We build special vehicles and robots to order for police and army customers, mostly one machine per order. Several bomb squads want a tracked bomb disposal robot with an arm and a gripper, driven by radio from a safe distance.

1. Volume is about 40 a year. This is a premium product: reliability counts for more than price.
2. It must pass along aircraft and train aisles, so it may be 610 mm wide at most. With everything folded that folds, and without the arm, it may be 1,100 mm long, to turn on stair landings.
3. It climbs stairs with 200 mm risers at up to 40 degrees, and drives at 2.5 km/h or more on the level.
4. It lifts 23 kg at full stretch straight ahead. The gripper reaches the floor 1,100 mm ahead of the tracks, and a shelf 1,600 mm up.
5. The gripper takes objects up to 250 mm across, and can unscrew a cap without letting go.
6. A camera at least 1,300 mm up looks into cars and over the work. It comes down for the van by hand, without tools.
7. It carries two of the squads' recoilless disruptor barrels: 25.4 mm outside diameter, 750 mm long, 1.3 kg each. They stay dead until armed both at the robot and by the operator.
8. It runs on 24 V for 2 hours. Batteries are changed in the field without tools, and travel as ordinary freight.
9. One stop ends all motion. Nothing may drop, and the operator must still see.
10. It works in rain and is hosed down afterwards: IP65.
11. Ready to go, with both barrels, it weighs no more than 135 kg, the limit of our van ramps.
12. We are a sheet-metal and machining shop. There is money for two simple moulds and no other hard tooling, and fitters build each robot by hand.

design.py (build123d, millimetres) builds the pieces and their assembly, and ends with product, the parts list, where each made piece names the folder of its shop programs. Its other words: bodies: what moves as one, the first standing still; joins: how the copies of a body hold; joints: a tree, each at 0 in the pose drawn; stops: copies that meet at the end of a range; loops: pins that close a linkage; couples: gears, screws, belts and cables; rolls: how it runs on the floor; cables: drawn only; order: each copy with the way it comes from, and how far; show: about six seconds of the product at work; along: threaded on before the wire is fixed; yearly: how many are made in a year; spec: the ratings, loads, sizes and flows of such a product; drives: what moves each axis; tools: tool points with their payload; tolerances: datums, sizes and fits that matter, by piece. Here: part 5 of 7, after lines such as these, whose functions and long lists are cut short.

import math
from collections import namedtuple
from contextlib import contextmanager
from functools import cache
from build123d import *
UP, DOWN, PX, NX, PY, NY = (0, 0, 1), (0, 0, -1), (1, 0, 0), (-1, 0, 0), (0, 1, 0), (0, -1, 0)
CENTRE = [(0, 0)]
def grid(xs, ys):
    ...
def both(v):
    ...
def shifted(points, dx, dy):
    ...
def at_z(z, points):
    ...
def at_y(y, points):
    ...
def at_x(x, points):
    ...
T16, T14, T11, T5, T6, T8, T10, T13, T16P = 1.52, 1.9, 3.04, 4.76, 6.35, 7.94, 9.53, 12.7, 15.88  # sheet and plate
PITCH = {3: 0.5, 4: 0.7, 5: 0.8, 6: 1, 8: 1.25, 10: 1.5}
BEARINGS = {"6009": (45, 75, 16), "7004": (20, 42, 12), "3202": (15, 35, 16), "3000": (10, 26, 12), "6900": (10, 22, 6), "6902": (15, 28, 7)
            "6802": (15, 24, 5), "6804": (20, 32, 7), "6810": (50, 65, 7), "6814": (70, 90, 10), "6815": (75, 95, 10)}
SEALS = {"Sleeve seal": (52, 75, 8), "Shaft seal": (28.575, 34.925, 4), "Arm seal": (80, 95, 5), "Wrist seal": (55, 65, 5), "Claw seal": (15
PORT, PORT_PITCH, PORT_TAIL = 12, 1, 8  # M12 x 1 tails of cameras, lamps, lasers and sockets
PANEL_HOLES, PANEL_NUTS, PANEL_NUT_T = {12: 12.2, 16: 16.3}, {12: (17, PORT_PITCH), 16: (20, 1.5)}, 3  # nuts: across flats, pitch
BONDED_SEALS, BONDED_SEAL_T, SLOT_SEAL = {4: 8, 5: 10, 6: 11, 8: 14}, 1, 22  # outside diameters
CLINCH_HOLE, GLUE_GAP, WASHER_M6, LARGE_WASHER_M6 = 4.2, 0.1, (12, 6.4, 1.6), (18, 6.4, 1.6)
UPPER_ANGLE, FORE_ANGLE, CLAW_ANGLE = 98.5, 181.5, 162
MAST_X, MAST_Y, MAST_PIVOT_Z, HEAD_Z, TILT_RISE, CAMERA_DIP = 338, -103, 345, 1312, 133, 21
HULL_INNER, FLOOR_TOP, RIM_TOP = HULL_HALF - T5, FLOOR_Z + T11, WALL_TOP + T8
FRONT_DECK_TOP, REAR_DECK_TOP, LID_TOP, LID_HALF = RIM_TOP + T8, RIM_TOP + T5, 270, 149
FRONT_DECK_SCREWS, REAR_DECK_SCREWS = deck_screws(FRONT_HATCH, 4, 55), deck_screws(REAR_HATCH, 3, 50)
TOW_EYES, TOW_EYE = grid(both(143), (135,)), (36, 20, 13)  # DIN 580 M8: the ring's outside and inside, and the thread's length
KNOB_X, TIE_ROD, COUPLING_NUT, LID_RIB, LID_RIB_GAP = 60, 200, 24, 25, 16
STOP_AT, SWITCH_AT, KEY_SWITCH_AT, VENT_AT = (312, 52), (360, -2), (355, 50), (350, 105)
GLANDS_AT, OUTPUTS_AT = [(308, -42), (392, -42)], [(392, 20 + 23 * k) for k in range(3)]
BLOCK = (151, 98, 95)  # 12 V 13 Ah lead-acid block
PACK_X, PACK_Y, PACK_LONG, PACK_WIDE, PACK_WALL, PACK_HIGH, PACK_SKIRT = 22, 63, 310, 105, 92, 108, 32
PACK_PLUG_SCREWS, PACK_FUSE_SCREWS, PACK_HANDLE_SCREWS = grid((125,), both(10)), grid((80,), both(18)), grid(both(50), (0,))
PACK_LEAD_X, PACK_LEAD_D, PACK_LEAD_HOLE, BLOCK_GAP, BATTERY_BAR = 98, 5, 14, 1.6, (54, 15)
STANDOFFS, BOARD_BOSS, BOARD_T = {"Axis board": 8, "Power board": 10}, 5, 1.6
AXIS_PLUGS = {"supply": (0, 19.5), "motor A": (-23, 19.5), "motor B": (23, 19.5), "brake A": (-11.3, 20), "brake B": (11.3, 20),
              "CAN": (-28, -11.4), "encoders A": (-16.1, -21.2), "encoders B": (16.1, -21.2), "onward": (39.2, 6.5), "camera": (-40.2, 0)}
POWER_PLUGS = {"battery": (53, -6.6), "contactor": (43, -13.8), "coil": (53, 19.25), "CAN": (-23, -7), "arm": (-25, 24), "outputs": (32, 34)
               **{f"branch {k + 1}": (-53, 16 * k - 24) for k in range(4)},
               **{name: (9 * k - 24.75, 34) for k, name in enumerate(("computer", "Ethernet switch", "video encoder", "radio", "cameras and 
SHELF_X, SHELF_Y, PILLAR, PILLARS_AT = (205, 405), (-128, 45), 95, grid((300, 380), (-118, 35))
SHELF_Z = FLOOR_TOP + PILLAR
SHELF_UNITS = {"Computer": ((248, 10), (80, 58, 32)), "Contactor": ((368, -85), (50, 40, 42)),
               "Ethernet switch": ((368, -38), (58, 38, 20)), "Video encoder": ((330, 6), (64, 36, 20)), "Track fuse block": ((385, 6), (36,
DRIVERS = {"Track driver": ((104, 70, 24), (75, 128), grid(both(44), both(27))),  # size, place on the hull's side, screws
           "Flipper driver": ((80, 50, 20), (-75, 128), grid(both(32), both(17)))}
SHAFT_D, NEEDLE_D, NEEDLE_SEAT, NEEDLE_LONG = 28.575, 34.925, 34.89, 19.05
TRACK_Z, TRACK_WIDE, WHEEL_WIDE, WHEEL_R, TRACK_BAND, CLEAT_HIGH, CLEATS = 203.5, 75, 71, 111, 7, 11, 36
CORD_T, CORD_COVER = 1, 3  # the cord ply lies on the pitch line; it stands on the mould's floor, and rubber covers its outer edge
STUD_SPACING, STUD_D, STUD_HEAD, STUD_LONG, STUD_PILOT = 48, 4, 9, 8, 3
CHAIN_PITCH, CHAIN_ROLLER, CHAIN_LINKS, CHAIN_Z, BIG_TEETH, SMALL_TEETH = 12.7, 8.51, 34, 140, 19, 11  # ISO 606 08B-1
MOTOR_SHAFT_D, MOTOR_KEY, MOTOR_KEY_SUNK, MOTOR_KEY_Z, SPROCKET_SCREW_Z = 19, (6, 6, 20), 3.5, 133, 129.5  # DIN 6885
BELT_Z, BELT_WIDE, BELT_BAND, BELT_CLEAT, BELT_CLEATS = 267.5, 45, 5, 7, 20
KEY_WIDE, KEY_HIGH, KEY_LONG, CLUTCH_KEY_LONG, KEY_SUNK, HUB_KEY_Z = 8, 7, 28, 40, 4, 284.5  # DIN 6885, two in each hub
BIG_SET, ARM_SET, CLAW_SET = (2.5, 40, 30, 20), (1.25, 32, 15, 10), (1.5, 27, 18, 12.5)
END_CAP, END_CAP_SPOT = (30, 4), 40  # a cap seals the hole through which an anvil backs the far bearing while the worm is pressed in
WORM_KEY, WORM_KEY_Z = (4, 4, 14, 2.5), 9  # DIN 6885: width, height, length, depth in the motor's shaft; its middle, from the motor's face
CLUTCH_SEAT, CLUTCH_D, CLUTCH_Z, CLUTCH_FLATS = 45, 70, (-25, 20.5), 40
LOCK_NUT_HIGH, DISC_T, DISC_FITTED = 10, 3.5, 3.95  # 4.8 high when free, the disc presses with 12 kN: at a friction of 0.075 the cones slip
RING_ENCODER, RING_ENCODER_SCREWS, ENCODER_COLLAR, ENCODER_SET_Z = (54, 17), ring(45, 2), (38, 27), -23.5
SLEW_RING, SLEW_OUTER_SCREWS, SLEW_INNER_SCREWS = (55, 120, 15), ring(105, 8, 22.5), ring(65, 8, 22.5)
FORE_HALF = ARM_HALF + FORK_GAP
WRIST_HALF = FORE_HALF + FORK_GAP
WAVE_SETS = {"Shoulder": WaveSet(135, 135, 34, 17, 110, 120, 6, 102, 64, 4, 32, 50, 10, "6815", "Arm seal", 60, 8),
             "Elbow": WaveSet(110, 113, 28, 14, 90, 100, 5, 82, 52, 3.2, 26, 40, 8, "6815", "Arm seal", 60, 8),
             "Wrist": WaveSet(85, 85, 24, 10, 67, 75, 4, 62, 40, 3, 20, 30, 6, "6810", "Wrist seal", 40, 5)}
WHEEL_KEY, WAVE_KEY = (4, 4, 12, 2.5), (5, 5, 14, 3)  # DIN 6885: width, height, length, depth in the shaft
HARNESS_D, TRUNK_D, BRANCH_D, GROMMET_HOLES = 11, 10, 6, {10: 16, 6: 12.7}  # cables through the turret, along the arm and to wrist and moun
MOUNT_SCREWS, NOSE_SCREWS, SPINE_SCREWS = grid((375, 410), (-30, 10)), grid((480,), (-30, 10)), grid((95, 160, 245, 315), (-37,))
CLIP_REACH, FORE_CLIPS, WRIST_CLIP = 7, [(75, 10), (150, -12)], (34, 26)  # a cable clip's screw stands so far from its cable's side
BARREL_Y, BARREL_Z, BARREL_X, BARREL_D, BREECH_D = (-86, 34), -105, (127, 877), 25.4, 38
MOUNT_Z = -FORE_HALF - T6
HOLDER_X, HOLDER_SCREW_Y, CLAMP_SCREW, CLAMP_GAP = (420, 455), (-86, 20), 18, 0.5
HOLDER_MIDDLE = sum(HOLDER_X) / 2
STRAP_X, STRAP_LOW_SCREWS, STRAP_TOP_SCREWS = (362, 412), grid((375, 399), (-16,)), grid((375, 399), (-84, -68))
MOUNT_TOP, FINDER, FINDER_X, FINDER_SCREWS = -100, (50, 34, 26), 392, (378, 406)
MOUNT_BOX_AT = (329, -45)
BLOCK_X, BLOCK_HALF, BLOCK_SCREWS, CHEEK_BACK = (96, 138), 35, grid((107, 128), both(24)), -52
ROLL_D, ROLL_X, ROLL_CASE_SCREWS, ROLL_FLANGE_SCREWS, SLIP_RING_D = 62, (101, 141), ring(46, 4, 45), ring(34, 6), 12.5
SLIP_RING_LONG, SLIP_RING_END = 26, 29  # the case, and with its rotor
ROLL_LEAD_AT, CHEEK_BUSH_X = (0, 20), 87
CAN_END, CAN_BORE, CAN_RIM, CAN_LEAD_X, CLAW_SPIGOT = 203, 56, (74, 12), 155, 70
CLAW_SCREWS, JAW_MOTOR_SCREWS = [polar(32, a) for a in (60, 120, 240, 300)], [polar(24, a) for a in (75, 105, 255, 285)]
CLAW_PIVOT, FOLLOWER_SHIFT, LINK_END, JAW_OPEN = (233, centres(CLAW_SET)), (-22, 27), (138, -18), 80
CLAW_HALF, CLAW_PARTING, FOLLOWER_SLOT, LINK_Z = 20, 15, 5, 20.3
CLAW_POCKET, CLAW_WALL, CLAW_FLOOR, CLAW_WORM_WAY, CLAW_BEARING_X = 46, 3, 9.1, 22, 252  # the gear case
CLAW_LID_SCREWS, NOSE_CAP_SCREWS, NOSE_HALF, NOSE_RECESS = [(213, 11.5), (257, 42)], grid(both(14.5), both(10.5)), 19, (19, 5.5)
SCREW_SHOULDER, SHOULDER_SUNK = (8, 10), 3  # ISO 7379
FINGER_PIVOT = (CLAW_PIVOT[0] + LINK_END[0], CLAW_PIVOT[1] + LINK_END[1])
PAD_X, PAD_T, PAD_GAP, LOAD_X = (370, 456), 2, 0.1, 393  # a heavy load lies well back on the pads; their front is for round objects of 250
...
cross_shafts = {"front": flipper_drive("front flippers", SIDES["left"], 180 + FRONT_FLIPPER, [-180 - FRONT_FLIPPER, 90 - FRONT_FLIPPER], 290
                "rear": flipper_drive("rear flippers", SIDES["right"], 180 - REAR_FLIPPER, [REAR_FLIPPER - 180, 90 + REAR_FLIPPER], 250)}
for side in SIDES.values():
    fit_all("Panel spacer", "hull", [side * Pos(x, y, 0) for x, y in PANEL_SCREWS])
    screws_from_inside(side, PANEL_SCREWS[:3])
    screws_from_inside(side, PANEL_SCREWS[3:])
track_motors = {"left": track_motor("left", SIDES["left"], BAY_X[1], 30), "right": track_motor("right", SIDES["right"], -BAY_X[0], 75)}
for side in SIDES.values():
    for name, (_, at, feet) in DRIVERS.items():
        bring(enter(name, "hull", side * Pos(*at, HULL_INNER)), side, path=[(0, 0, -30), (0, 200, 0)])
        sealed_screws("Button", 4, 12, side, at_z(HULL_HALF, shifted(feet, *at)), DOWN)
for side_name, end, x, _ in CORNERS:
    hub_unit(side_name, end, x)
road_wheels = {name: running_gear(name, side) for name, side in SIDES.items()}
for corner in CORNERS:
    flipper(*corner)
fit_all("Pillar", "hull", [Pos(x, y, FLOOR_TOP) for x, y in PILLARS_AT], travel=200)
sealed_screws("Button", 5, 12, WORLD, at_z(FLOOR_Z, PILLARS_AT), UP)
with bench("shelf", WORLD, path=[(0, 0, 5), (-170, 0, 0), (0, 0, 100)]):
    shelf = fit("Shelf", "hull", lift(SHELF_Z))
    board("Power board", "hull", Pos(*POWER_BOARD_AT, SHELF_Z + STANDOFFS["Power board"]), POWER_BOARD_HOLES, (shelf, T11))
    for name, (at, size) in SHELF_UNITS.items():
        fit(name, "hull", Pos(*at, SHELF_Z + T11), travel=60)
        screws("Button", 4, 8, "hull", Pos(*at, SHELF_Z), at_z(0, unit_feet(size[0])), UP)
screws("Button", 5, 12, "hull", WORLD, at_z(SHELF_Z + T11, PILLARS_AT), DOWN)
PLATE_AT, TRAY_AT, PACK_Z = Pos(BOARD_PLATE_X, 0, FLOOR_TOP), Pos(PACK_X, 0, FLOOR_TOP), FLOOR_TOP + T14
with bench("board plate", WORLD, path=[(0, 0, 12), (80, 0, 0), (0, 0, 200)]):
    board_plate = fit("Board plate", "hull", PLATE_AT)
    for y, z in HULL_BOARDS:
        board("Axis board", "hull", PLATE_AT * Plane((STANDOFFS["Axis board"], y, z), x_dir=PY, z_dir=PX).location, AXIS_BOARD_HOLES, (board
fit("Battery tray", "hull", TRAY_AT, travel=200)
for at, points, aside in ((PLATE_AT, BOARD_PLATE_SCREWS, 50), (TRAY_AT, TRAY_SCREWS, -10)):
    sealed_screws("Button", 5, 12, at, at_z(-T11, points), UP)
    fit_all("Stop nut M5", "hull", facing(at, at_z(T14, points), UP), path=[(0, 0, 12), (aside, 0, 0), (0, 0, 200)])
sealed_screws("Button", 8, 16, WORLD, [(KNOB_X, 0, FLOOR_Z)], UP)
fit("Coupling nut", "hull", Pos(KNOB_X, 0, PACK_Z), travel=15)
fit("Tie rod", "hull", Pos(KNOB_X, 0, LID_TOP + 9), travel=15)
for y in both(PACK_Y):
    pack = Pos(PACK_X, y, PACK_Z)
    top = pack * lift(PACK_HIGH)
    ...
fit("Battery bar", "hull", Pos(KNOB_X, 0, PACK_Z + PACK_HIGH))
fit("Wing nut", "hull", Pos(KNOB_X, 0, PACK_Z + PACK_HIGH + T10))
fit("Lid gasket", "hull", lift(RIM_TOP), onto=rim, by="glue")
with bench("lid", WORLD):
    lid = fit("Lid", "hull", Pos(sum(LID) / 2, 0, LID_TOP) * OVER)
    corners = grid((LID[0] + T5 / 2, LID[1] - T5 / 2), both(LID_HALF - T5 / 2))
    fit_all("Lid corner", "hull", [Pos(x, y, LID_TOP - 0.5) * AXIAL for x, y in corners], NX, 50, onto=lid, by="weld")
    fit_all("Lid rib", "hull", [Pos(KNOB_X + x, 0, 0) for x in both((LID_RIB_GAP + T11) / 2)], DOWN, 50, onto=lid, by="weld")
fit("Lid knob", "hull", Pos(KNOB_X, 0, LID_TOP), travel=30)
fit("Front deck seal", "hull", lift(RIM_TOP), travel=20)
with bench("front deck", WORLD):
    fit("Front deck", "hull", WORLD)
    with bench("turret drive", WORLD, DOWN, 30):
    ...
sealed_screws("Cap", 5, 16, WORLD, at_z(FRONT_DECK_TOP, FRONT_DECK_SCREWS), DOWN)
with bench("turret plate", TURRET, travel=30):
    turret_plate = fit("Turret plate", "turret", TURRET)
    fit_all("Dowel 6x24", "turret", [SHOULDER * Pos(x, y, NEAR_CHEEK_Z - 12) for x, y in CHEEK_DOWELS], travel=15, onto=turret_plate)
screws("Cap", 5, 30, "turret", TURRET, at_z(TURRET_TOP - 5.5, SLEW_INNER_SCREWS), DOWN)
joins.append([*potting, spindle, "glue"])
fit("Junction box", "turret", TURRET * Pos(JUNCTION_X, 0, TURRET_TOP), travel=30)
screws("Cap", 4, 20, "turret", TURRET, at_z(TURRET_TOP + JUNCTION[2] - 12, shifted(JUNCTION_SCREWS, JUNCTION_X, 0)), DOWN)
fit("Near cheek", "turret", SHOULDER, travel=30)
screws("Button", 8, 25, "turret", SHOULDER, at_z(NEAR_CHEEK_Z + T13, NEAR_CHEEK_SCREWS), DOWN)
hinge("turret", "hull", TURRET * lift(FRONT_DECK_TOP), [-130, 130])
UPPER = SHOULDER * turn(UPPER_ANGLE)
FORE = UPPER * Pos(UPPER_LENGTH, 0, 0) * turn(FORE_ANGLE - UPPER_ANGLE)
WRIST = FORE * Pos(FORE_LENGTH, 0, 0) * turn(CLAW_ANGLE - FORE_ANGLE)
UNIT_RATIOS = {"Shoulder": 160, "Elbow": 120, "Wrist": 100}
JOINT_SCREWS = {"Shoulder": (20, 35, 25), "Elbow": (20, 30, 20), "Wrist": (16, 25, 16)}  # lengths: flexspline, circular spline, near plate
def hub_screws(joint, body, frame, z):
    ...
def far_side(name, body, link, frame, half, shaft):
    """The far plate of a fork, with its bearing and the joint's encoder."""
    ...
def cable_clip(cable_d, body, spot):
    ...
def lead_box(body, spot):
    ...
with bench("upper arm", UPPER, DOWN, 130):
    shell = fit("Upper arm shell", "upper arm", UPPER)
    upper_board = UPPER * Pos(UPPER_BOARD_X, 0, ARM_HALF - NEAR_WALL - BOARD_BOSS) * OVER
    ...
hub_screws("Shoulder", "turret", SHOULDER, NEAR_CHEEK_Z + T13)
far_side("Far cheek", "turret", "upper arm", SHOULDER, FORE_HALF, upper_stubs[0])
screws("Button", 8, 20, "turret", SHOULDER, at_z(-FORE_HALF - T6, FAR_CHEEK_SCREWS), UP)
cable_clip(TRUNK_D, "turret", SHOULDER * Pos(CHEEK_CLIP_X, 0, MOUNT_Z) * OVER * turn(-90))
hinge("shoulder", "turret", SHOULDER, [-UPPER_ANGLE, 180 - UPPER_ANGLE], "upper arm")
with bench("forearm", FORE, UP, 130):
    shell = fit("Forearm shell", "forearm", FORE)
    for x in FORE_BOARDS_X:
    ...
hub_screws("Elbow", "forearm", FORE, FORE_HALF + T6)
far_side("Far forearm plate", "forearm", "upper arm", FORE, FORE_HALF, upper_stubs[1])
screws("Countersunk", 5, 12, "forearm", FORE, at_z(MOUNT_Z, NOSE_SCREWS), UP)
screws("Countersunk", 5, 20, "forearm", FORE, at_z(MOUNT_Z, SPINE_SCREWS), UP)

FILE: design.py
fit_all("Stop nut M5", "forearm", facing(FORE, at_z(T11 - FORE_HALF, SPINE_SCREWS), UP), travel=12)
for x, y in FORE_CLIPS:
    cable_clip(TRUNK_D, "forearm", FORE * Pos(x, y, MOUNT_Z) * OVER)
hinge("elbow", "upper arm", FORE, [-178, 82], "forearm")
drive("elbow", elbow_motor, 280, 445, 12)  # 0.19 N m x 32 x 120 x 0.44, and the set's limits: 281 on average, 459 at repeated peaks; 23 kg on a level forearm asks 288 while it moves, and the controller keeps the mean over the travel below 280

# ---------------------------------------------------------------- wrist and claw
ROLL = WRIST * AXIAL
JAWS = {"lower": WRIST, "upper": WRIST * OVER}


def claw_bearings(wall, side):
    """The bushes and seals of both shafts, in the case's floor or in its lid."""
    outward = [WRIST * Pos(x, y, 0) * (WORLD if side > 0 else OVER) for x, y in mirrored([CLAW_PIVOT])]
    fit_all("Claw bush", "claw", [at * lift(CLAW_FLOOR) * OVER for at in outward], travel=40, onto=wall)
    fit_all("Claw seal", "claw", [at * lift(CLAW_HALF - SEALS["Claw seal"][2] - 0.2) for at in outward], travel=10, onto=wall)


def jaw_wheel(name, frame):
    pivot = frame * Pos(*CLAW_PIVOT, 0)
    with bench(f"{name} jaw wheel", WRIST, travel=60):
        fit("Claw shaft", f"{name} jaw", pivot)
        return fit("Claw wheel", f"{name} jaw", pivot * turn(-90 if name == "lower" else 90), travel=40)

def jaw(name, frame, claw):
    """A finger between two links, and the follower that keeps it square."""
    link, finger_body, follower = f"{name} jaw", f"{name} finger", f"{name} follower"
    pivot, end = frame * Pos(*CLAW_PIVOT, 0), frame * Pos(*FINGER_PIVOT, 0)
    root, tip = pivot * Pos(*FOLLOWER_SHIFT, 0), end * Pos(*FOLLOWER_SHIFT, 0)
    with bench(finger_body, frame, PY, 60):
        finger = fit("Finger", finger_body, end)
        fit("Finger pad", finger_body, frame * Pos(0, PAD_GAP + PAD_T, 0) * SIDE, travel=20, onto=finger, by="glue")
        fit("Follower link", follower, root, PY, 30)
        fit("Dowel 6x32", finger_body, tip * lift(-16), travel=50, onto=finger)
    fit("Dowel 6x32", "claw", root * lift(-16), UP if name == "lower" else DOWN, 50, onto=claw)
    for side in both(1):
        outward, inward = (0, 0, side), (0, 0, -side)
        fit("Drive link", link, pivot * lift(side * (LINK_Z + T6 / 2) - T6 / 2), outward, 10)
        fit_all("Large washer M6", link, facing(pivot, at_z(side * (LINK_Z + T6), CENTRE), outward), travel=5)
        screws("Button", 6, 12, link, pivot, at_z(side * (LINK_Z + T6 + LARGE_WASHER_M6[2]), CENTRE), inward)
        fit_all("Shoulder screw", finger_body, facing(end, at_z(side * (CLAW_HALF - SHOULDER_SUNK + SCREW_SHOULDER[1]), CENTRE), outward), travel=25)
    hinge(link, "claw", pivot, [0, JAW_OPEN])
    hinge(finger_body, link, end)
    hinge(follower, "claw", root)
    loops.append({"between": [follower, finger_body], "at": point(tip), "axis": heading(tip, UP)})


with bench("wrist", WRIST, UP, 130):
    block = fit("Wrist block", "wrist", WRIST)
    roll_motor = enter("Roll actuator", "wrist", ROLL * lift(ROLL_X[0])) + enter("Roll actuator output", "claw", ROLL * lift(ROLL_X[0]))
    bring(roll_motor, ROLL, travel=60)
    screws("Countersunk", 4, 12, "wrist", ROLL, at_z(BLOCK_X[0], ROLL_CASE_SCREWS), UP)
    fit("Slip ring", "wrist", ROLL * lift(ROLL_X[0]), travel=60, onto=roll_motor[0], by="glue")
    lead_box("wrist", WRIST * Plane((BLOCK_X[0], 0, 0), x_dir=UP, z_dir=NX).location)
    can = fit("Claw can", "claw", ROLL, travel=20)
    screws("Countersunk", 3, 12, "claw", ROLL, at_z(ROLL_X[1] + 5, ROLL_FLANGE_SCREWS), DOWN)
    fit("Tube bush", "claw", WRIST * Pos(CAN_LEAD_X, 0, ROLL_D / 2), travel=10, onto=can, by="glue")
    with bench("claw body", ROLL, travel=70):
        claw = fit("Claw body", "claw", WRIST)
        claw_bearings(claw, -1)
        jaw_wheels = {name: jaw_wheel(name, frame) for name, frame in JAWS.items()}
        with bench("claw lid", WRIST, travel=40):
            claw_bearings(fit("Claw lid", "claw", WRIST), 1)
        screws("Countersunk", 3, 10, "claw", WRIST, at_z(CLAW_HALF, mirrored(CLAW_LID_SCREWS)), DOWN)
        worm_at = worm_place(WRIST * Pos(*CLAW_PIVOT, 0) * turn(-90), CLAW_SET)
        rings = bearing("3000", worm_at * lift(CLAW_WORM_END), DOWN, "claw", "jaw worm", 30)
        with bench("jaw worm", worm_at, travel=80, lead=round(math.pi * CLAW_SET[0], 3), at=point(worm_at)):
            motor_z, (pin, pin_long, pin_z) = CLAW_PIVOT[0] - CAN_END, CROSS_PINS["Jaw motor"]
            claw_worm = fit("Claw worm", "jaw worm", worm_at)
            jaw_motor = motor_pair("Jaw motor", "claw", "jaw worm", worm_at * lift(motor_z) * OVER)
            fit(f"Dowel {pin}x{pin_long}", "jaw worm", worm_at * Pos(-pin_long / 2, 0, motor_z - pin_z) * AXIAL, travel=pin_long + 2, onto=claw_worm)
        joins.append([rings[1], claw_worm, "press"])
        fit("Washer M6", "jaw worm", ROLL * lift(CLAW_NOSE), travel=20)
        screws("Button", 6, 10, "jaw worm", ROLL, at_z(CLAW_NOSE + WASHER_M6[2], CENTRE), DOWN)
        hinge("jaw worm", "claw", worm_at)
        screws("Cap", 3, 10, "claw", WRIST, at_x(CLAW_FACE, JAW_MOTOR_SCREWS), NX, 70)
        fit("Nose cap", "claw", WRIST * Plane((CLAW_NOSE, 0, 0), x_dir=PY, z_dir=PX).location, travel=20)
        screws("Cap", 4, 16, "claw", WRIST, at_x(CLAW_NOSE + T8, NOSE_CAP_SCREWS), NX)
    screws("Cap", 4, 12, "claw", WRIST, at_x(CLAW_FACE, [p for p in CLAW_SCREWS if p not in EYE_SCREWS]), NX)
    fit("Eye bracket", "claw", WRIST, travel=40)
    screws("Cap", 4, 16, "claw", WRIST, at_x(CLAW_FACE + T11, EYE_SCREWS), NX)
    for name, frame in JAWS.items():
        jaw(name, frame, claw)
    for name, port in zip(("Camera", "Lamp"), EYE_PORTS):
        fit(name, "claw", WRIST * EYE_FACE * Pos(*port), travel=10)
    fit("Near wrist cheek", "wrist", WRIST, travel=20)
    screws("Countersunk", 5, 16, "wrist", WRIST, at_z(WRIST_HALF + T6, BLOCK_SCREWS), DOWN)
hub_screws("Wrist", "wrist", WRIST, WRIST_HALF + T6)
far_cheek = far_side("Far wrist cheek", "wrist", "forearm", WRIST, WRIST_HALF, wrist_stub)
fit("Cheek bush", "wrist", WRIST * Pos(CHEEK_BUSH_X, 0, -WRIST_HALF - T6) * OVER, travel=20, onto=far_cheek, by="glue")
cable_clip(BRANCH_D, "wrist", WRIST * Pos(*WRIST_CLIP, -WRIST_HALF - T6) * OVER)
screws("Countersunk", 5, 16, "wrist", WRIST, at_z(-WRIST_HALF - T6, BLOCK_SCREWS), UP)
hinge("wrist", "forearm", WRIST, [FORE_ANGLE - CLAW_ANGLE - 130, FORE_ANGLE - CLAW_ANGLE + 130])
# With barrels clamped on, the controller lets the claw roll all round only with its jaws shut, or with the wrist bent clear of them.
hinge("claw roll", "wrist", ROLL * lift(ROLL_X[1]), moves="claw")  # endless, through the slip ring
couples += [{"follows": "jaw worm", "drive": "lower jaw", "ratio": CLAW_SET[1], "between": [claw_worm, jaw_wheels["lower"]]},
            {"follows": "upper jaw", "drive": "jaw worm", "ratio": 1 / CLAW_SET[1], "between": [jaw_wheels["upper"], claw_worm]}]
drive("wrist", wrist_motor, 110, 180, 15)  # 0.084 N m x 32 x 100 x 0.44; the set bears 140 and 204
drive("claw roll", roll_motor, 20, 34, 60)
# 8 N m x 27 x 0.33 for both jaws: 250 N at each pad, which holds 23 kg at a friction of 0.45. Its driver's current limit sets the peak, 325 N, and falls as the jaws open, to keep it there.
drive("lower jaw", jaw_motor, 70, 90, 16, brake=False)

# ---------------------------------------------------------------- twin mount
with bench("mount", FORE, DOWN, 40):
    fit("Mount plate", "forearm", FORE)
    holder = fit("Barrel holder", "forearm", FORE, DOWN, 20)
    screws("Countersunk", 6, 20, "forearm", FORE, at_z(MOUNT_Z, HOLDER_SCREWS), DOWN)
    for name, spot in zip(("Laser", "Laser", "Camera", "Lamp"), facing(FORE, at_x(HOLDER_X[1], SIGHTS), PX)):
        fit(name, "forearm", spot, travel=12)
    lead_box("forearm", FORE * Pos(*MOUNT_BOX_AT, HOLDER_Z) * OVER)
    fit("Rangefinder", "forearm", FORE * Pos(FINDER_X, MOUNT_TOP, HOLDER_Z), NY, 20)
    screws("Cap", 4, 40, "forearm", FORE, at_y(MOUNT_TOP - FINDER[1], grid(FINDER_SCREWS, (MOUNT_Z - T10 / 2,))), PY)
screws("Cap", 5, 22, "forearm", FORE, at_z(HOLDER_Z, MOUNT_SCREWS), UP)
fit("Mount strap", "forearm", FORE, UP, 130)
screws("Button", 4, 12, "forearm", FORE, at_z(MOUNT_Z + T11, STRAP_TOP_SCREWS), DOWN)
screws("Button", 4, 8, "forearm", FORE, at_z(T11 - MOUNT_Z, STRAP_LOW_SCREWS), DOWN)
for y in BARREL_Y:
    barrel = fit("Barrel", "forearm", FORE * Pos(BARREL_X[0], y, BARREL_Z) * AXIAL, PX, 40, onto=holder, by="clamp")
    at = FORE * Pos(HOLDER_MIDDLE, y, BARREL_Z)
    fit("Barrel clamp", "forearm", at, DOWN, 30, onto=barrel, by="clamp")
    screws("Cap", 5, 20, "forearm", at, at_z(-12, grid((0,), both(CLAMP_SCREW))), UP)

# ---------------------------------------------------------------- rear deck and mast
MAST, MAST_AXIS = SIDE * Pos(MAST_X, MAST_PIVOT_Z, -MAST_Y), Pos(MAST_X, MAST_Y, 0)
MAST_OUTSIDE = MAST_GAP + T6
fit("Rear deck seal", "hull", lift(RIM_TOP), travel=20)
with bench("rear deck", WORLD, travel=40):
    fit("Rear deck", "hull", WORLD)
    fit("Mast foot", "hull", MAST, PY, 20)
    sealed_screws("Button", 6, 20, WORLD, at_z(RIM_TOP, mast_foot_screws()), UP)
    for side, way in ((1, DOWN), (-1, UP)):
        fit("Mast cheek", "hull", MAST * lift(MAST_GAP if side > 0 else -MAST_OUTSIDE), PY, 40)
        screws("Cap", 6, 16, "hull", MAST, at_z(side * MAST_OUTSIDE, grid(FOOT_SIDE_SCREWS, (FOOT_Y + FOOT_HIGH / 2,))), way)
    mast_stops = fit_all("Mast stop", "hull", [MAST * Pos(x, y, 0) for x, y in MAST_STOPS], NX, 120)
    screws("Cap", 6, 80, "hull", MAST, at_z(MAST_OUTSIDE, MAST_STOPS), DOWN)
    fit_all("Stop nut M6", "hull", facing(MAST, at_z(-MAST_OUTSIDE, MAST_STOPS), DOWN), travel=12)
    for name, points in (("Stop button", [STOP_AT]), ("Main switch", [SWITCH_AT]), ("Key switch", [KEY_SWITCH_AT]), ("Vent", [VENT_AT]), ("Gland", GLANDS_AT), ("Output socket", OUTPUTS_AT)):
        fit_all(name, "hull", [Pos(x, y, REAR_DECK_TOP) for x, y in points], travel=20)
        fit_all("Panel nut M16" if name in ("Main switch", "Key switch", "Gland") else "Panel nut M12", "hull", facing(WORLD, at_z(RIM_TOP, points), DOWN), travel=10)
sealed_screws("Cap", 5, 12, WORLD, at_z(REAR_DECK_TOP, REAR_DECK_SCREWS), DOWN)
fit("Radio", "hull", MAST * Pos(*RADIO_AT, 0), PY)
fit("Tail bar", "hull", MAST * Pos(*TAIL_BAR_AT, 0), PX, 50)
for side, way in ((1, DOWN), (-1, UP)):
    screws("Button", 5, 12, "hull", MAST, at_z(side * MAST_OUTSIDE, shifted(RADIO_SCREWS, *RADIO_AT) + [TAIL_BAR_AT]), way)
fit("Camera", "hull", MAST * Pos(TAIL_BAR_AT[0] + T16P / 2, TAIL_BAR_AT[1], 0) * AXIAL, travel=20)


def mast_at(stage, top=False):
    return MAST_AXIS * lift(MAST_TUBES[stage][3 if top else 2])


def collar(stage, inner, body):
    """A collar with its thumb screw at the back, slid over the inner tube, and its peg in that tube's groove."""
    at = mast_at(stage, top=True) * turn(-90)
    copy = fit(f"{stage} collar", body, at, DOWN, 360)
    thumb = fit("Thumb screw", body, facing(at, [(0, MAST_TUBES[inner][0] / 2 + 12, COLLAR_HIGH[stage] / 2)], PY)[0], travel=15)
    set_screw(4, 8, body, at, MAST_TUBES[inner][0] / 2 - STAGE_GROOVE[1] + 0.15, COLLAR_HIGH[stage] / 2, -1)
    return copy, thumb


def guide(stage, body, tube_copy):
    """A guide ring on a tube's foot. A set screw through both serves as a peg: it is fitted once, and bears only shear."""
    copy = fit(f"{stage} guide", body, mast_at(stage), DOWN, 30, onto=tube_copy)
    set_screw(4, 4, body, mast_at(stage), MAST_TUBES[stage][0] / 2 - 1.9, GUIDE_LONG / 2)
    return copy


with bench("mast", WORLD, travel=220):
    middle_tube = fit("Middle mast tube", "middle stage", mast_at("Middle"))
    lower_collar, lower_thumb = collar("Lower", "Middle", "mast")
    middle_guide = guide("Middle", "middle stage", middle_tube)
    with bench("upper stage", WORLD, travel=60):
        upper_tube = fit("Upper mast tube", "upper stage", mast_at("Upper"))
        middle_collar, middle_thumb = collar("Middle", "Upper", "middle stage")
        upper_guide = guide("Upper", "upper stage", upper_tube)
    lower_tube = fit("Lower mast tube", "mast", mast_at("Lower"), DOWN, 60, onto=lower_collar, by="glue")
    joins.append([middle_collar, middle_tube, "glue"])
screws("Cap", 8, 80, "hull", MAST, at_z(MAST_OUTSIDE, CENTRE), DOWN)
fit("Stop nut M8", "hull", MAST * lift(-MAST_OUTSIDE) * OVER, travel=12)
lock_pin = fit("Lock pin", "lock pin", MAST * Pos(*MAST_PIN, 0), travel=90)
with bench("aerials", MAST, DOWN, 40):
    fit("Aerial shelf", "hull", MAST)
    fit_all("Aerial", "hull", facing(MAST, at_y(AERIAL_SHELF_Y + T11, grid(AERIALS_X, (AERIAL_Z,))), PY), travel=20)
    fit_all("Thin nut M10", "hull", facing(MAST, at_y(AERIAL_SHELF_Y, grid(AERIALS_X, (AERIAL_Z,))), NY), travel=15)
screws("Button", 5, 8, "hull", MAST, at_z(-MAST_OUTSIDE - T11, AERIAL_SCREWS), UP)

# ---------------------------------------------------------------- camera head
HEAD = MAST_AXIS * lift(HEAD_Z)
YOKE = HEAD * SIDE
TILT = YOKE * Pos(0, TILT_RISE, 0) * turn(180 + CAMERA_DIP)
PINION = HEAD * Pos(0, PAN_CENTRES, 0)
pan_post = fit("Pan post", "upper stage", HEAD, travel=40, onto=upper_tube, by="glue")
fit("Cord grommet", "upper stage", facing(HEAD, [(-POST_D / 2, 0, POST_PORT_Z)], NX)[0], travel=20, onto=pan_post, by="glue")
fit("Slip ring", "upper stage", HEAD * lift(POST_TOP - SLIP_RING_LONG), travel=30, onto=pan_post, by="glue")
with bench("head base", WORLD, travel=60):
    base = fit("Head base", "pan", HEAD)
    for k in (1, 0):
        seat(bearing("6804", HEAD * lift(PAN_BEARING_Z + k * BEARINGS["6804"][2]), DOWN, "pan", "upper stage", 30), base, pan_post)
pan_gear = fit("Pan gear", "upper stage", HEAD * turn(90), travel=60)
set_screw(3, 4, "upper stage", HEAD * turn(90), BEARINGS["6804"][0] / 2, PAN_SCREW_Z)
with bench("pan drive", WORLD, travel=60):
    fit("Head lid", "pan", HEAD)
    under = lift(HEAD_HIGH - HEAD_MOTOR_T)
    pan_motor = motor_pair("Head motor", "pan", "pan motor", PINION * under * Rot(0, 180, 0), UP, PINION * under * turn(90) * OVER)
    screws("Countersunk", 3, 10, "pan", HEAD, at_z(HEAD_HIGH + T11, PAN_MOTOR_SCREWS), DOWN)
    pinion = fit("Pan pinion", "pan motor", PINION * turn(90), DOWN, 20)
    set_screw(3, 4, "pan motor", PINION * turn(90), SHAFT_FLAT, PAN_SCREW_Z)
screws("Countersunk", 3, 8, "pan", HEAD, at_z(HEAD_HIGH + T11, HEAD_LID_SCREWS), DOWN)
with bench("tilt box", YOKE, travel=20):
    tilt_box = fit("Tilt box", "pan", YOKE)
    near_rings = bearing("6802", TILT * lift(HEAD_Y), DOWN, "pan", "tilt", 20)
screws("Countersunk", 3, 8, "pan", YOKE, at_z(HEAD_Y + TILT_FLOOR, HEAD_SIDE_SCREWS), DOWN)
fit("Lead bush", "pan", YOKE * Pos(0, PAN_SCREW_Z, HEAD_Y + TILT_FLOOR), travel=30, onto=tilt_box, by="glue")
tilt_motor = motor_pair("Head motor", "pan", "tilt", YOKE * Pos(0, TILT_RISE, HEAD_Y + TILT_FLOOR) * Rot(0, 180, 0), DOWN, TILT * lift(HEAD_Y + TILT_FLOOR) * OVER)
screws("Countersunk", 3, 12, "pan", YOKE, at_z(HEAD_Y, shifted(HEAD_MOTOR_SCREWS, 0, TILT_RISE)), UP)
fit("Tilt cover", "pan", YOKE * lift(HEAD_Y + TILT_BOX_DEEP), travel=20)
screws("Button", 3, 6, "pan", YOKE, at_z(HEAD_Y + TILT_BOX_DEEP + T14, TILT_COVER_SCREWS), DOWN)
with bench("mast camera", TILT, DOWN, 100):
    camera_tube = fit("Camera tube", "tilt", TILT)
    trunnions = []
    for at in (TILT, TILT * OVER):
        trunnions.append(fit("Trunnion", "tilt", at, travel=20))
        screws("Cap", 3, 6, "tilt", at, at_z(CAMERA / 2 + 3, TRUNNION_SCREWS), DOWN)
    fit("Trunnion liner", "tilt", TILT * OVER * lift(TRUNNION_END), travel=30, onto=trunnions[1], by="glue")
    fit("Tube bush", "tilt", TILT * Pos(*LAMP_LEAD_AT), travel=20, onto=camera_tube, by="glue")
    with bench("zoom", TILT, NX):
        fit("Camera back", "tilt", TILT)
        fit("Zoom block", "tilt", TILT * AXIAL * lift(CAMERA_X[0] + PLUG_LONG), travel=20)
        screws("Countersunk", 3, 20, "tilt", TILT * AXIAL, at_z(CAMERA_X[0] - 4, ZOOM_SCREWS), UP)
    for side, way in ((1, NY), (-1, PY)):
        screws("Button", 3, 8, "tilt", TILT, [(BACK_SCREW_X, side * CAMERA / 2, 0)], way)
    bezel, front = fit("Camera bezel", "tilt", TILT, PX, 20, onto=camera_tube, by="glue"), CAMERA_X[1] + BEZEL_T
    fit("Window", "tilt", TILT * AXIAL * lift(front - WINDOW_T - 2), travel=20, onto=bezel, by="glue")
    fit("Lamp", "tilt", TILT * Pos(front, *HEAD_LAMP) * AXIAL, travel=20)
set_screw(3, 6, "tilt", TILT, SHAFT_FLAT, TRUNNION_SCREW_Z)
with bench("head cheek", YOKE, DOWN, 20):
    head_cheek = fit("Head cheek", "pan", YOKE)
    seat(bearing("6802", TILT * OVER * lift(HEAD_Y), UP, "pan", "tilt", 20), head_cheek, trunnions[1], "glue")
screws("Countersunk", 3, 10, "pan", YOKE, at_z(-HEAD_Y - T6, HEAD_SIDE_SCREWS), UP)
fit("Lead bush", "pan", YOKE * Pos(0, PAN_SCREW_Z, -HEAD_Y - T6) * OVER, travel=20, onto=head_cheek, by="glue")
seat(near_rings, tilt_box, trunnions[0], "glue")

STAGES = {"middle stage": ("Middle", "Lower"), "upper stage": ("Upper", "Middle")}


def stroke(inner, outer):
    return MAST_TUBES[inner][3] - MAST_TUBES[outer][3] - COLLAR_HIGH[outer]


# To stow the mast, turret and camera are turned to look ahead, the stages are run in, the pin is drawn, the mast is folded onto its stop, and the pin goes back in above it.
joints.append({"name": "lock pin", "type": "slide", "on": "hull", "moves": "lock pin", "at": point(MAST, *MAST_PIN), "axis": heading(MAST, UP), "range": [0, 90], "comes_out": True})
hinge("mast fold", "hull", MAST, [0, 90], "mast", after={"lock pin": 90, **{name: -stroke(*tubes) for name, tubes in STAGES.items()}}, holds_by=[lock_pin, lower_tube])
stops += [{"joint": "mast fold", "at": angle, "between": [lower_tube, stop]} for angle, stop in zip((0, 90), mast_stops)]
for name, on, thumb, tube_copy, ring_copy, below, above in (("middle stage", "mast", lower_thumb, middle_tube, middle_guide, lower_collar, middle_collar),
                                                        ("upper stage", "middle stage", middle_thumb, upper_tube, upper_guide, middle_collar, pan_post)):
    stowed = -stroke(*STAGES[name])
    joints.append({"name": name, "type": "slide", "on": on, "moves": name, "at": point(mast_at(STAGES[name][1], top=True)), "axis": list(UP), "range": [stowed, 0], "holds_by": [thumb, tube_copy]})
    stops += [{"joint": name, "at": 0, "between": [ring_copy, below]}, {"joint": name, "at": stowed, "between": [above, below]}]
hinge("pan", "upper stage", HEAD)
hinge("pan motor", "pan", PINION)
hinge("tilt", "pan", TILT, [-90 - CAMERA_DIP, 45 - CAMERA_DIP])
couples.append({"follows": "pan motor", "drive": "pan", "ratio": PAN_TEETH / PAN_PINION_TEETH, "between": [pinion, pan_gear]})
drive("pan", pan_motor, 2, 4, 40, brake=False)
drive("tilt", tilt_motor, 2, 3, 70, brake=False)


# ================================================================ what each piece is
AL, SHEET, STEEL, BRONZE, ACETAL = "aluminium 6061-T6", "aluminium 5052-H32", "alloy steel 42CrMo4", "phosphor bronze", "acetal (POM)"
BLACK, ANODISED, BLACK_PLASTIC, BLACK_RUBBER, BRIGHT = "black paint", "black anodised", "black plastic", "black rubber", "stainless steel"
MADE = {
    (SHEET, BLACK): "Belly, Bulkhead, Hull side, Rim, Lid, Lid corner, Lid rib, Battery tray, Pack case, Pack cover, Aerial shelf, Side panel, Panel strap",
    (SHEET, ANODISED): "Forearm spine, Eye bracket, Tilt cover, Head lid",
    (SHEET, "aluminium"): "Shelf, Board plate, Carrier lid, Mount strap",
    (AL, BLACK): "Front deck, Rear deck, Mast cheek",
    (AL, ANODISED): "Bearing housing, Panel spacer, Jack block, Clamp ring, Tip wheel, Tip jack, Flipper arm, Hub cap, Turret plate, Turret stop, Near cheek, Far cheek, "
                    "Upper arm shell, Upper arm cover, Forearm shell, Forearm cover, Near forearm plate, Far forearm plate, Mount plate, Barrel holder, Barrel clamp, Near wrist cheek, "
                    "Far wrist cheek, Wrist block, Claw can, Claw body, Claw lid, Nose cap, Mast foot, Mast stop, Tail bar, Lower mast tube, Middle mast tube, "
                    "Upper mast tube, Lower collar, Middle collar, Pan post, Head base, Tilt box, Head cheek, Trunnion, Camera tube, Camera back, Camera bezel",
    (AL, "aluminium"): "Motor mount, Worm carrier, Worm case, Sleeve collar, Battery bar",
    (AL, "#b8923a anodised"): "Finger",
    ("aluminium 7075-T6", ANODISED): "Wheel sleeve, Flipper hub, Turret spindle, Shoulder hub, Arm hub, Wrist hub, Drive link, Follower link",
    ("aluminium 7075-T6", "aluminium"): "Shoulder lid, Elbow lid, Wrist lid",
    ("hardened shaft steel", "steel"): "Cross shaft",
    (STEEL, "steel"): "Clutch hub, Pressure plate, Wave shaft, Drive worm, Arm worm, Claw worm, Shoulder boss ring, Elbow boss ring, Wrist boss ring",
    ("stainless steel 303", BRIGHT): "Tip axle, Pivot stub, Claw shaft",
    ("brass C360", "brass"): "Pan gear, Pan pinion",
    (ACETAL, BLACK_PLASTIC): "Main wheel, Flipper wheel, Slide rail, Tension shoe, Flipper skid, Middle guide, Upper guide",
    ("rubber NR", BLACK_RUBBER): "Main track, Flipper belt",  # cured over their cord
    ("rubber EPDM", BLACK_RUBBER): "Finger pad",
    ("foam", BLACK_RUBBER): "Lid gasket",  # closed-cell EPDM
    ("FR4", "green plastic"): "Power board, Axis board"}
pieces = {name: {"folder": name.lower().replace(" ", "_"), "material": material, "finish": finish} for (material, finish), names in MADE.items() for name in names.split(", ")}


def threads(m, points, way, depth, male=False, pitch=None):
    return [{"male": male, "d": m, "pitch": pitch or PITCH[m], "from": list(p), "to": [c + depth * w for c, w in zip(p, way)]} for p in points]


def tail(d=PORT, pitch=PORT_PITCH, long=PORT_TAIL):
    return threads(d, at_z(0, CENTRE), DOWN, long, True, pitch)


def bought(name, what, grams=None, finish=BLACK, material=None, **more):
    pieces[name] = {"bought": what, "finish": finish, **({"grams": grams} if grams else {}), **({"material": material} if material else {}), **more}


pieces["Clutch hub"]["threads"] = threads(CLUTCH_SEAT, at_z(CLUTCH_Z[0], CENTRE), UP, CLUTCH_THREAD_END - CLUTCH_Z[0], True, 1.5)
for name, what in {**fasteners, "Nut M8": "ISO4032 M8", **{f"Stop nut M{m}": f"ISO7040 M{m}" for m in (5, 6, 8)}, "Thin nut M10": "ISO4035 M10", "Wing nut": "DIN315 M8", "Washer M6": "ISO7089 M6",
                   "Tie rod": f"ROD M8x{TIE_ROD}", **{f"Standoff M3x{long}": f"STANDOFF M3x{long}" for long in STANDOFFS.values()}, "Magnet": "MAGNET 6x3",
                   **{f"Dowel {size}": f"ISO2338 {size}" for size in ("2x12", "3x14", "6x16", "6x24", "6x32")}}.items():
    bought(name, what, finish=BRIGHT)

for joint, w in WAVE_SETS.items():
    for kind, m, long in zip(("Cap", "Countersunk", "Countersunk"), (w.boss_m, w.m, w.hub_m), JOINT_SCREWS[joint]):
        pieces[f"{kind} screw M{m}x{long}"]["finish"] = "zinc steel"  # grade 10.9 in the flanges of shoulder, elbow and wrist
for name in ("Cap screw M5x30", "Countersunk screw M3x12"):
    pieces[name]["finish"] = "zinc steel"  # and of turret and claw
bought("Gland", "GLAND M16", finish=BLACK_PLASTIC)
for number, what, grams in (("6009", "deep groove ball bearing 6009-2RS 45 x 75 x 16", 245), ("7004", "angular contact ball bearing 7004 20 x 42 x 12", 68),
                            ("3202", "double row ball bearing 3202-2RS 15 x 35 x 16", 66), ("3000", "double row angular contact ball bearing 3000-2RS 10 x 26 x 12", 25),
                            ("6810", "deep groove ball bearing 6810-2RS 50 x 65 x 7", 52), ("6814", "deep groove ball bearing 6814-2RS 70 x 90 x 10", 135),
                            ("6815", "deep groove ball bearing 6815-2RS 75 x 95 x 10", 145), *((number, f"BEARING {number}", 0) for number in ("6900", "6902", "6802", "6804"))):
    bought(f"Bearing {number} outer", what, round(0.6 * grams), "steel", "steel")
    bought(f"Bearing {number} inner", what, round(0.4 * grams), "steel", "steel")
for name, (module, teeth, d, _), bore in (("Drive wheel", BIG_SET, "coned"), ("Arm wheel", ARM_SET, "keyed"), ("Claw wheel", CLAW_SET, "broached")):
    bought(name, f"throated worm wheel, aluminium bronze, module {module}, {teeth} teeth, for a right-hand worm of {d}; bore {bore} to order", finish="bronze", material=BRONZE)
for name, wheels, band, wide in (("Track cord", TRACK_WHEELS, TRACK_BAND, TRACK_WIDE), ("Belt cord", FLIPPER_WHEELS, BELT_BAND, BELT_WIDE)):
    bought(name, f"endless wound aramid cord ply, {wide - CORD_COVER} x {CORD_T}, dipped to bond to rubber", finish="black fabric", material="fabric")
for name, (bore, outside, wide) in SEALS.items():
    bought(name, f"radial lip seal {bore} x {outside} x {wide} NBR", finish=BLACK_RUBBER, material="rubber NBR")
for name, what in (("End cap", "sealing end cap {} x {} NBR".format(*END_CAP)), ("V-ring", "V-ring face seal V-75A NBR"), ("Front deck seal", "O-ring cord 3 mm, spliced"), ("Rear deck seal", "O-ring cord 3 mm, spliced"),
                   *((f"Grommet {d}", f"sealing grommet for a {d} mm cable in a {hole} mm hole") for d, hole in GROMMET_HOLES.items()),
                   *((name, f"sealing grommet for a {d} mm cable in a {hole} mm bore") for name, d, hole in (("Harness seal", HARNESS_D, SPINDLE_BORE), ("Cord grommet", CORD, CORD_HOLE),
                     ("Lead bush", HEAD_LEAD, 8), ("Trunnion liner", HEAD_LEAD, 6), ("Tube bush", HEAD_LEAD, TUBE_LEAD_HOLE)))):
    bought(name, what, finish=BLACK_RUBBER, material="rubber NBR")
for name, what in (*((f"Bonded seal M{m}", f"self-centring bonded sealing washer M{m}") for m in BONDED_SEALS), ("Slot seal", "rubber-faced sealing washer 6 x 22")):
    bought(name, what, finish=BRIGHT, material="stainless steel 304")
bought("Housing O-ring", "ORING 80x2.5", finish=BLACK_RUBBER)
for m, (_, pitch) in PANEL_NUTS.items():
    bought(f"Panel nut M{m}", f"panel nut M{m} x {pitch}", finish=BRIGHT, material="brass C360", threads=threads(m, at_z(0, CENTRE), UP, PANEL_NUT_T, pitch=pitch))
bought("Coupling nut", "coupling nut DIN 6334 M8", finish=BRIGHT, material="stainless steel 304", threads=threads(8, at_z(0, CENTRE), UP, COUPLING_NUT))
bought("Clinch nut", "flush self-clinching nut M3", finish=BRIGHT, material="stainless steel 304", threads=threads(3, at_z(0, CENTRE), UP, 1.5))
for name, what in (("Circlip 45", "circlip DIN 471 45 x 1.75"), ("Circlip 15", "circlip DIN 471 15 x 1"), ("Circlip 14", "circlip DIN 471 14 x 1"), ("Circlip 35", "circlip DIN 472 35 x 1.5")):
    bought(name, what, finish="blackened steel", material="spring steel", flexible=True)
KEYS = {"Key": (KEY_WIDE, KEY_HIGH, KEY_LONG), "Clutch key": (KEY_WIDE, KEY_HIGH, CLUTCH_KEY_LONG), "Motor key": MOTOR_KEY, "Worm key": WORM_KEY[:3], "Wheel key": WHEEL_KEY[:3], "Wave key": WAVE_KEY[:3]}
for name, what in (*((name, "parallel key DIN 6885 A {} x {} x {}".format(*size)) for name, size in KEYS.items()), ("Sleeve key", "parallel key DIN 6885-3 B {} x {} x {}".format(*SLEEVE_KEY)),
                   ("Needle bearing", "drawn cup needle bearing SCE1812, 1 1/8 x 1 3/8 x 3/4 inch"), ("Chain", f"roller chain 08B-1, {CHAIN_LINKS} links")):
    bought(name, what, finish="steel", material="steel")
bought("Disc spring", "disc spring 70 x 45.2 x 3.5 for a torque limiter, 4.8 high when free", finish="blackened steel", material="spring steel")
bought("Thrust washer", "polymer thrust washer 29 x 44 x 2", 3, BLACK_PLASTIC, ACETAL)
bought("Shim pack", "shim rings DIN 988 30 x 42, in steps of 0.1", finish=BRIGHT, material="stainless steel 304")
bought("Lock nut", "bearing lock nut KM9 M45 x 1.5, self-locking", 120, "steel", "steel", threads=threads(CLUTCH_SEAT, at_z(0, CENTRE), UP, LOCK_NUT_HIGH, pitch=1.5))
bought("Big sprocket", f"sprocket 08B-1, {BIG_TEETH} teeth, bore 45 with keyway DIN 6885-3", finish="steel", material="steel")
bought("Small sprocket", f"sprocket 08B-1, {SMALL_TEETH} teeth, bore 19 with keyway and set screw", finish="steel", material="steel", threads=threads(5, [(0, MOTOR_SHAFT_D / 2, SPROCKET_SCREW_Z)], PY, 5.5))
bought("Pillar", "hexagon spacer M5 x 95, female both ends", 15, "aluminium", AL, threads=threads(5, at_z(0, CENTRE), UP, 14) + threads(5, at_z(PILLAR, CENTRE), DOWN, 14))
bought("Shoulder screw", "shoulder screw ISO 7379 8 x 10, M6", finish=BRIGHT, material="stainless steel 304", threads=threads(6, at_z(-SCREW_SHOULDER[1], CENTRE), DOWN, 11, True))
bought("Large washer M6", "large washer ISO 7093 M6", finish=BRIGHT, material="stainless steel 304")
bought("Claw bush", "flanged sintered bronze bush 15 x 17 x 8.5", finish="bronze", material="sintered bronze")
bought("Tow eye", "eye bolt DIN 580 M8", finish=BRIGHT, material="stainless steel 304", threads=tail(8, PITCH[8], TOW_EYE[2]))
bought("Thumb screw", "knurled thumb screw M6 x 12", 14, BLACK_PLASTIC, "steel", threads=tail(6, 1, 12))
bought("Lid knob", "star knob M8 with sealing face", 25, BLACK_PLASTIC, "PA6", threads=threads(8, at_z(0, CENTRE), UP, 13))
bought("Lock pin", "hardened ball lock pin 10 x 70 with pull ring", 60, BRIGHT, "stainless steel 420")
bought("Track stud", "screw-in carbide track stud 4 x 8", finish=BRIGHT, material="steel", threads=threads(STUD_D, at_z(0, CENTRE), DOWN, STUD_LONG, True, -1.5))
for name in ("Pack bush", "Cheek bush"):
    bought(name, f"nylon cable bush, {PACK_LEAD_HOLE} mm hole", finish=BLACK_PLASTIC, material="PA6")
for d in GROMMET_HOLES:
    bought(f"Cable clip {d}", f"nylon P-clip for a {d} mm cable", finish=BLACK_PLASTIC, material="PA6")
bought("Window", "glass window 44 x 3", finish="clear", material="glass")
bought("Barrel", "recoilless disruptor barrel, 1 inch outside", 1300, BRIGHT, "stainless steel 304")

for name, what, grams in (("Track motor", "brushless planetary gear motor 24 V 500 W, 25:1, with brake and encoder", 3400),
                          ("Flipper motor", "flat brushless motor 24 V 150 W, 4300 rpm, with three-stage planetary gear 43:1, brake and encoder", 1050),
                          ("Turret motor", "planetary gear motor 24 V 60 W, 26:1, with brake and encoder", 560),
                          ("Shoulder motor", "DC motor 24 V 180 W, 6400 rpm, with brake and encoder", 600),
                          ("Elbow motor", "DC motor 24 V 150 W, 7600 rpm, with brake and encoder", 480),
                          ("Wrist motor", "DC motor 24 V 70 W, 8000 rpm, with brake and encoder", 310),
                          ("Jaw motor", "flat brushless actuator 24 V 60 W, planetary 36:1, 8 N m, with CAN driver and encoder", 350),
                          ("Head motor", "worm gear motor 24 V 6 W, 12 rpm, with angle sensor", 110)):
    mounting = threads(3, at_z(0, HEAD_MOTOR_SCREWS), DOWN, HEAD_MOTOR_T) if name == "Head motor" else [] if MOTORS[name][2] else threads(MOTORS[name][4], at_z(0, MOTORS[name][3]), DOWN, 2.6 * MOTORS[name][4])
    bought(name, what, grams, threads=mounting)
    bought(f"{name} shaft", what, finish="steel", material="steel")
for joint, size, grams in (("Shoulder", 40, 1700), ("Elbow", 32, 890), ("Wrist", 25, 420)):
    what = f"strain wave reducer, cup-type component set, size {size}, {UNIT_RATIOS[joint]}:1"
    for part_name, share in (("circular spline", 0.44), ("flexspline", 0.11), ("wave generator", 0.45)):
        bought(f"{joint} {part_name}", what, round(share * grams), "steel", "steel")
SLEW, ROLL_UNIT, RING_UNIT = "crossed roller bearing 55 x 120 x 15 with mounting holes", "hollow shaft actuator 24 V 35 W, 400:1, with brake and encoder", "absolute ring encoder 5 V, 1 1/8 inch hub with set screw"
bought("Slew ring", SLEW, 650, "blackened steel", "steel")
bought("Slew ring inner", SLEW, 300, "steel", "steel", threads=threads(5, at_z(SLEW_RING[2], SLEW_INNER_SCREWS), DOWN, SLEW_RING[2]))
bought("Roll actuator", ROLL_UNIT, 400, threads=threads(4, at_z(0, ROLL_CASE_SCREWS), UP, 9))
bought("Roll actuator output", ROLL_UNIT, 110, "steel", threads=threads(3, at_z(ROLL_X[1] - ROLL_X[0], ROLL_FLANGE_SCREWS), DOWN, 8))
bought("Ring encoder", RING_UNIT, 55)
bought("Ring encoder rotor", RING_UNIT, 25, "aluminium", threads=threads(4, [(0, SHAFT_D / 2, ENCODER_SET_Z)], PY, (ENCODER_COLLAR[0] - SHAFT_D) / 2))
bought("Harness potting", "re-enterable two-part polyurethane potting compound, poured round the harness", finish=BLACK_RUBBER, material="rubber")
bought("Gap filler", "form-in-place thermal pad: two-part silicone gap filler, 3.5 W/mK, insulating", 22, "grey rubber", "silicone")
bought("Joint encoder", "absolute magnetic encoder 5 V, sealed", 32)
bought("Slip ring", "capsule slip ring 12.5 mm, 18 ways, 2 A", 13, BLACK_PLASTIC)  # the head takes 14 ways, the claw 11 with its supply doubled; case and rotor are one piece

bought("Battery block", "sealed lead-acid battery 12 V 13 Ah", 3800, "dark grey plastic")
bought("Pack plug", "keyed battery plug 50 A, two poles", 35, "red plastic", threads=threads(3, at_z(0, shifted(PACK_PLUG_SCREWS, -PACK_PLUG_SCREWS[0][0], 0)), UP, 8))
bought("Pack fuse", "fuse holder with 50 A fuse", 25, BLACK_PLASTIC, threads=threads(3, at_z(0, shifted(PACK_FUSE_SCREWS, -PACK_FUSE_SCREWS[0][0], 0)), UP, 8))
bought("Pack handle", "bow handle 100 mm, M4", 45, BLACK_PLASTIC, threads=threads(4, at_z(0, PACK_HANDLE_SCREWS), UP, 9))
for name, what, grams in (("Track driver", "50 A, four quadrants, CAN, brake output", 260), ("Flipper driver", "15 A, four quadrants, CAN, brake output, second encoder input", 120)):
    bought(name, f"brushless motor driver 24 V {what}", grams, "aluminium", threads=threads(4, at_z(0, DRIVERS[name][2]), DOWN, 8))
for name, what, grams in (("Computer", "embedded computer 12 V 10 W with CAN, Ethernet and a relay output", 170), ("Contactor", "two-pole contactor 100 A, 24 V coil", 190),
                          ("Ethernet switch", "Ethernet switch 12 V 2 W", 50), ("Video encoder", "video and audio encoder 12 V 5 W, six channels", 60),
                          ("Track fuse block", "fuse block with two 50 A bolt-down fuses and a minus bar", 90)):
    bought(name, what, grams, threads=threads(4, at_z(0, unit_feet(SHELF_UNITS[name][1][0])), UP, 8))
for name, what, grams, finish in (("Camera", "sealed colour camera 9-30 V 1 W, M12 x 1", 25, BLACK), ("Lamp", "sealed LED lamp 9-30 V 1 W, M12 x 1", 18, BLACK),
                                  ("Laser", "green aiming laser 5 V with trim screws, M12 x 1", 25, "red paint"), ("Speaker", "sealed speaker 8 ohm 2 W, M12 x 1", 40, BLACK_PLASTIC),
                                  ("Microphone", "sealed microphone, M12 x 1", 10, BLACK_PLASTIC), ("Vent", "pressure equalising vent M12 x 1", 6, BLACK_PLASTIC),
                                  ("Output socket", "sealed two-pole socket with cap, M12 x 1", 15, BLACK_PLASTIC), ("Stop button", "emergency stop button in a sealed housing, 24 V 3 A", 70, "red plastic")):
    bought(name, what, grams, finish, threads=tail())
bought("Main switch", "sealed battery switch 24 V 100 A", 130, BLACK_PLASTIC, threads=tail(16, 1.5))
bought("Key switch", "sealed key switch 24 V 5 A, the key comes out only when off", 60, BRIGHT, threads=tail(16, 1.5))
bought("Lead box", "sealed distribution box with eight keyed sockets", 45, BLACK_PLASTIC)
bought("Junction box", "sealed junction box with keyed plugs", 140)
bought("Radio", "COFDM mesh radio 12 V 10 W", 520, threads=threads(5, at_z(MAST_GAP, RADIO_SCREWS), DOWN, 9) + threads(5, at_z(-MAST_GAP, RADIO_SCREWS), UP, 9))
bought("Aerial", "spring-base aerial, M10 stud", 110, BLACK_PLASTIC, threads=tail(10, 1.5, 11))
bought("Rangefinder", "lidar rangefinder 5 V, sealed", 60, "aluminium")
bought("Zoom block", "zoom camera block 9-30 V 4 W", 210, threads=threads(3, at_z(0, ZOOM_SCREWS), UP, 8))

# ================================================================ cables
cables = []
RED_RUBBER = "red rubber"


def cable(d, *runs, finish=BLACK_RUBBER):
    """Runs are (body, frame, points); the cable passes each point in a direction between those from the last and to the next."""
    marks = [(body, Vector(point(frame, *p))) for body, frame, points in runs for p in points]
    ways = [(b - a) / (b - a).length ** 2 for (_, a), (_, b) in zip(marks, marks[1:])]  # the shorter run counts for more
    ways = [(a + b).normalized() for a, b in zip(ways[:1] + ways, ways + ways[-1:])]
    cables.append({"d": d, "finish": finish, "through": [[body, [round(c, 2) for c in p], [round(c, 4) for c in way]] for (body, p), way in zip(marks, ways)]})


def cores(d, finishes, step, points):
    """Single cores side by side in the hull; step leads from one to the next."""
    for k, finish in enumerate(finishes):
        cable(d, ("hull", Pos(*(k * c for c in step)), points), finish=finish)


def in_hull(*points):
    return "hull", WORLD, points


def in_upper_arm(*points):
    return "upper arm", UPPER, points


def in_forearm(*points):
    return "forearm", FORE, points


def plug(number, name):
    """The top of a board's socket; board 0 is the power board."""
    return *boards[number], [(*(AXIS_PLUGS if number else POWER_PLUGS)[name], 7)]


def fan_out(number, main, *sockets):
    """A cable's thin cores, from its main plug to their own."""
    for socket in sockets:
        cable(2, plug(number, socket), (*boards[number], [(*AXIS_PLUGS[socket], 15), (*AXIS_PLUGS[main], 17)]), plug(number, main))


# In the battery bay all cables keep to the sides, so that the packs lift straight out.
# Supply. In each pack two blocks in series feed the plug through a 50 A fuse; the packs are joined at the main switch.
for y in both(PACK_Y):
    pack, post, lead = Pos(PACK_X, y, PACK_Z + T16 + BLOCK[2] + 5.8), BLOCK[0] - 13, PACK_LEAD_X
    cable(PACK_LEAD_D, ("hull", pack, [(post, -30, 0), (120, -31, 1), (0, -32, 0), (-120, -31, 1), (-post, -30, 0)]))
    cable(PACK_LEAD_D, ("hull", pack, [(post, 30, 0), (118, 16, -2), (lead + 2, 3, -1), (lead - 1, 2.5, 9), (lead - 8, 3, 16)]), finish=RED_RUBBER)
    cable(PACK_LEAD_D, ("hull", pack, [(-post, 30, 0), (-120, 30, 0.5), (0, 28, 0), (76, 2, -2), (lead - 2, -3, -1), (lead + 1, -2.5, 9), (lead + 7, -3, 16)]))
    cable(PACK_LEAD_D, ("hull", pack, [(lead - 8, 12, 15), (lead, 12, 16), (lead + 7, 12, 15)]), finish=RED_RUBBER)
cable(6, in_hull((165, -55, 181), (176, -55, 181), (194, -50, 188), (225, -32, 206), (300, -14, 209), (338, -8, 209), (356, -4, 227)), finish=RED_RUBBER)
cable(6, in_hull((165, 55, 181), (176, 55, 181), (194, 50, 188), (230, 28, 207), (300, 6, 209), (338, 3, 209), (356, 1, 227)), finish=RED_RUBBER)
cable(6, in_hull((165, -71, 181), (176, -71, 181), (194, -64, 192), (228, -38, 213), (300, -21, 214), (352, -12, 204), (372, -8, 185)))
cable(6, in_hull((165, 71, 181), (176, 71, 181), (194, 64, 190), (232, 36, 210), (300, 16, 211), (352, 16, 204), (372, 18, 185)))
cable(8, in_hull((364, -4, 227), (370, -22, 214), (376, -52, 216), (378, -76, 203)), finish=RED_RUBBER)
cable(8, in_hull((387, -76, 203), (391, -60, 212), (402, -34, 210), (397, -8, 200), (394, 4, 185)), finish=RED_RUBBER)
cable(6, in_hull((364, 0, 227), (352, -24, 210), (332, -56, 202), (321, -73, 188)), plug(0, "battery"), finish=RED_RUBBER)
cable(6, in_hull((376, -10, 185), (358, -30, 198), (336, -62, 196), (323, -77, 186)), plug(0, "battery"))
cable(6, in_hull((343, -92, 196), (326, -90, 197), (313, -84, 188)), plug(0, "contactor"), finish=RED_RUBBER)
cable(2.5, in_hull((343, -70, 182), (333, -60, 187), (323, -51, 183)), plug(0, "coil"))
cable(3, plug(0, "battery"), in_hull((326, -84, 183), (322, -110, 179), (*PILLARS_AT[0], SHELF_Z + T11 + 2)), finish="green rubber")  # bonds the hull to minus
# Track drivers: plus and minus from the fuse block; three phases and a signal cable to each motor
cores(5, (RED_RUBBER, BLACK_RUBBER), (-4, -4, 0), [(386, -4, 185), (378, -30, 200), (338, -60, 208), (300, -108, 206), (240, -122, 200), (190, -124, 194), (150, -133, 190), (120, -139, 180), (112, -140, 163)])
cores(5, (RED_RUBBER, BLACK_RUBBER), (0, 0, -5.5), [(388, 26, 181), (382, 38, 188), (356, 42, 201), (300, 44, 202), (236, 54, 196), (204, 72, 174), (194, 104, 164), (178, 125, 166), (120, 126, 186), (30, 128, 188), (2, 138, 170), (-12, 143, 156), (-23, 143, 154)])
cores(5, (BLACK_RUBBER,) * 3, (0, 0, -5.5), [(127, -138, 150), (148, -131, 149), (176, -124, 142), (190, -110, 128), (204, -92, 118)])
cores(5, (BLACK_RUBBER,) * 3, (0, 0, -5.5), [(-110, 131, 157), (-122, 126, 156), (-146, 124, 152), (-180, 114, 136), (-204, 104, 118)])
cable(5, in_hull((127, -138, 112), (150, -131, 110), (176, -124, 106), (192, -108, 102), (207, -90, 98)))
cable(5, in_hull((-110, 131, 112), (-122, 126, 112), (-146, 124, 110), (-180, 112, 104), (-207, 102, 98)))
# Power to the flippers' drivers and the hull's two axis boards; their motors and encoders
cable(5, plug(0, "branch 1"), in_hull((211, -98, 186), (190, -119, 186), (150, -125, 178), (10, -126, 174), (-28, -138, 170), (-45, -145, 153)))
cable(5, plug(0, "branch 4"), in_hull((211, -38, 187), (198, -10, 180), (194, 70, 156), (191, 108, 148), (176, 126, 146), (145, 140, 146), (115, 145, 144)))
cable(5, in_hull((-115, -141, 138), (-130, -128, 140), (-148, -112, 142), (-156, -74, 138), (-163, -52, 127)), plug(1, "supply"))
cable(5, plug(1, "onward"), in_hull((-164, -4, 113), (-156, 16, 120), (-163, 42, 125)), plug(2, "supply"))
cable(7, in_hull((-95, -145, 153), (-102, -139, 170), (-126, -126, 179), (-152, -113, 183), (-168, -110, 193), (-182, -110, 195)))
cable(7, in_hull((95, 145, 153), (101, 142, 174), (126, 133, 193), (160, 124, 198), (182, 123, 198)))
for side in SIDES.values():
    cable(3, ("hull", side, [(-338, 146, 70), (-315, 152, 71), (-280, 156, 72), (-235, 156, 78), (-204, 156, 102), (-182, 155, 122), (-150, 156, 128), (-127, 152, 133), (-115, 148, 146)]))
cable(5, plug(1, "motor B"), in_hull((-163, -21, 128), (-153, 0, 150), (-153, 40, 176), (-163, 60, 185), (-181, 65, 185)))
cable(3, in_hull((-289, -6, 145), (-276, -7, 146), (-259, -8, 151), (-240, -10, 157), (-195, -14, 152), (-160, -16, 134), (-150, -22, 108), (-162, -29, 86)), plug(1, "encoders B"))
for number, channels in ((1, "B"), (3, "AB"), (4, "A"), (5, "A")):
    for channel in channels:
        fan_out(number, f"motor {channel}", f"brake {channel}", f"encoders {channel}")
# CAN; its cable also carries the logic's 24 V
cable(3, in_hull((230, -19, 184), (232, -40, 190), (240, -64, 188)), plug(0, "CAN"))
cable(3, plug(0, "CAN"), in_hull((240, -88, 186), (214, -114, 180), (184, -128, 172), (140, -140, 174), (124, -148, 171), (120, -149, 163)))
cable(3, in_hull((23, -146, 118), (-6, -146, 116), (-35, -146, 118)))
cable(3, in_hull((-115, -141, 112), (-130, -128, 108), (-150, -116, 102), (-163, -84, 95)), plug(1, "CAN"))
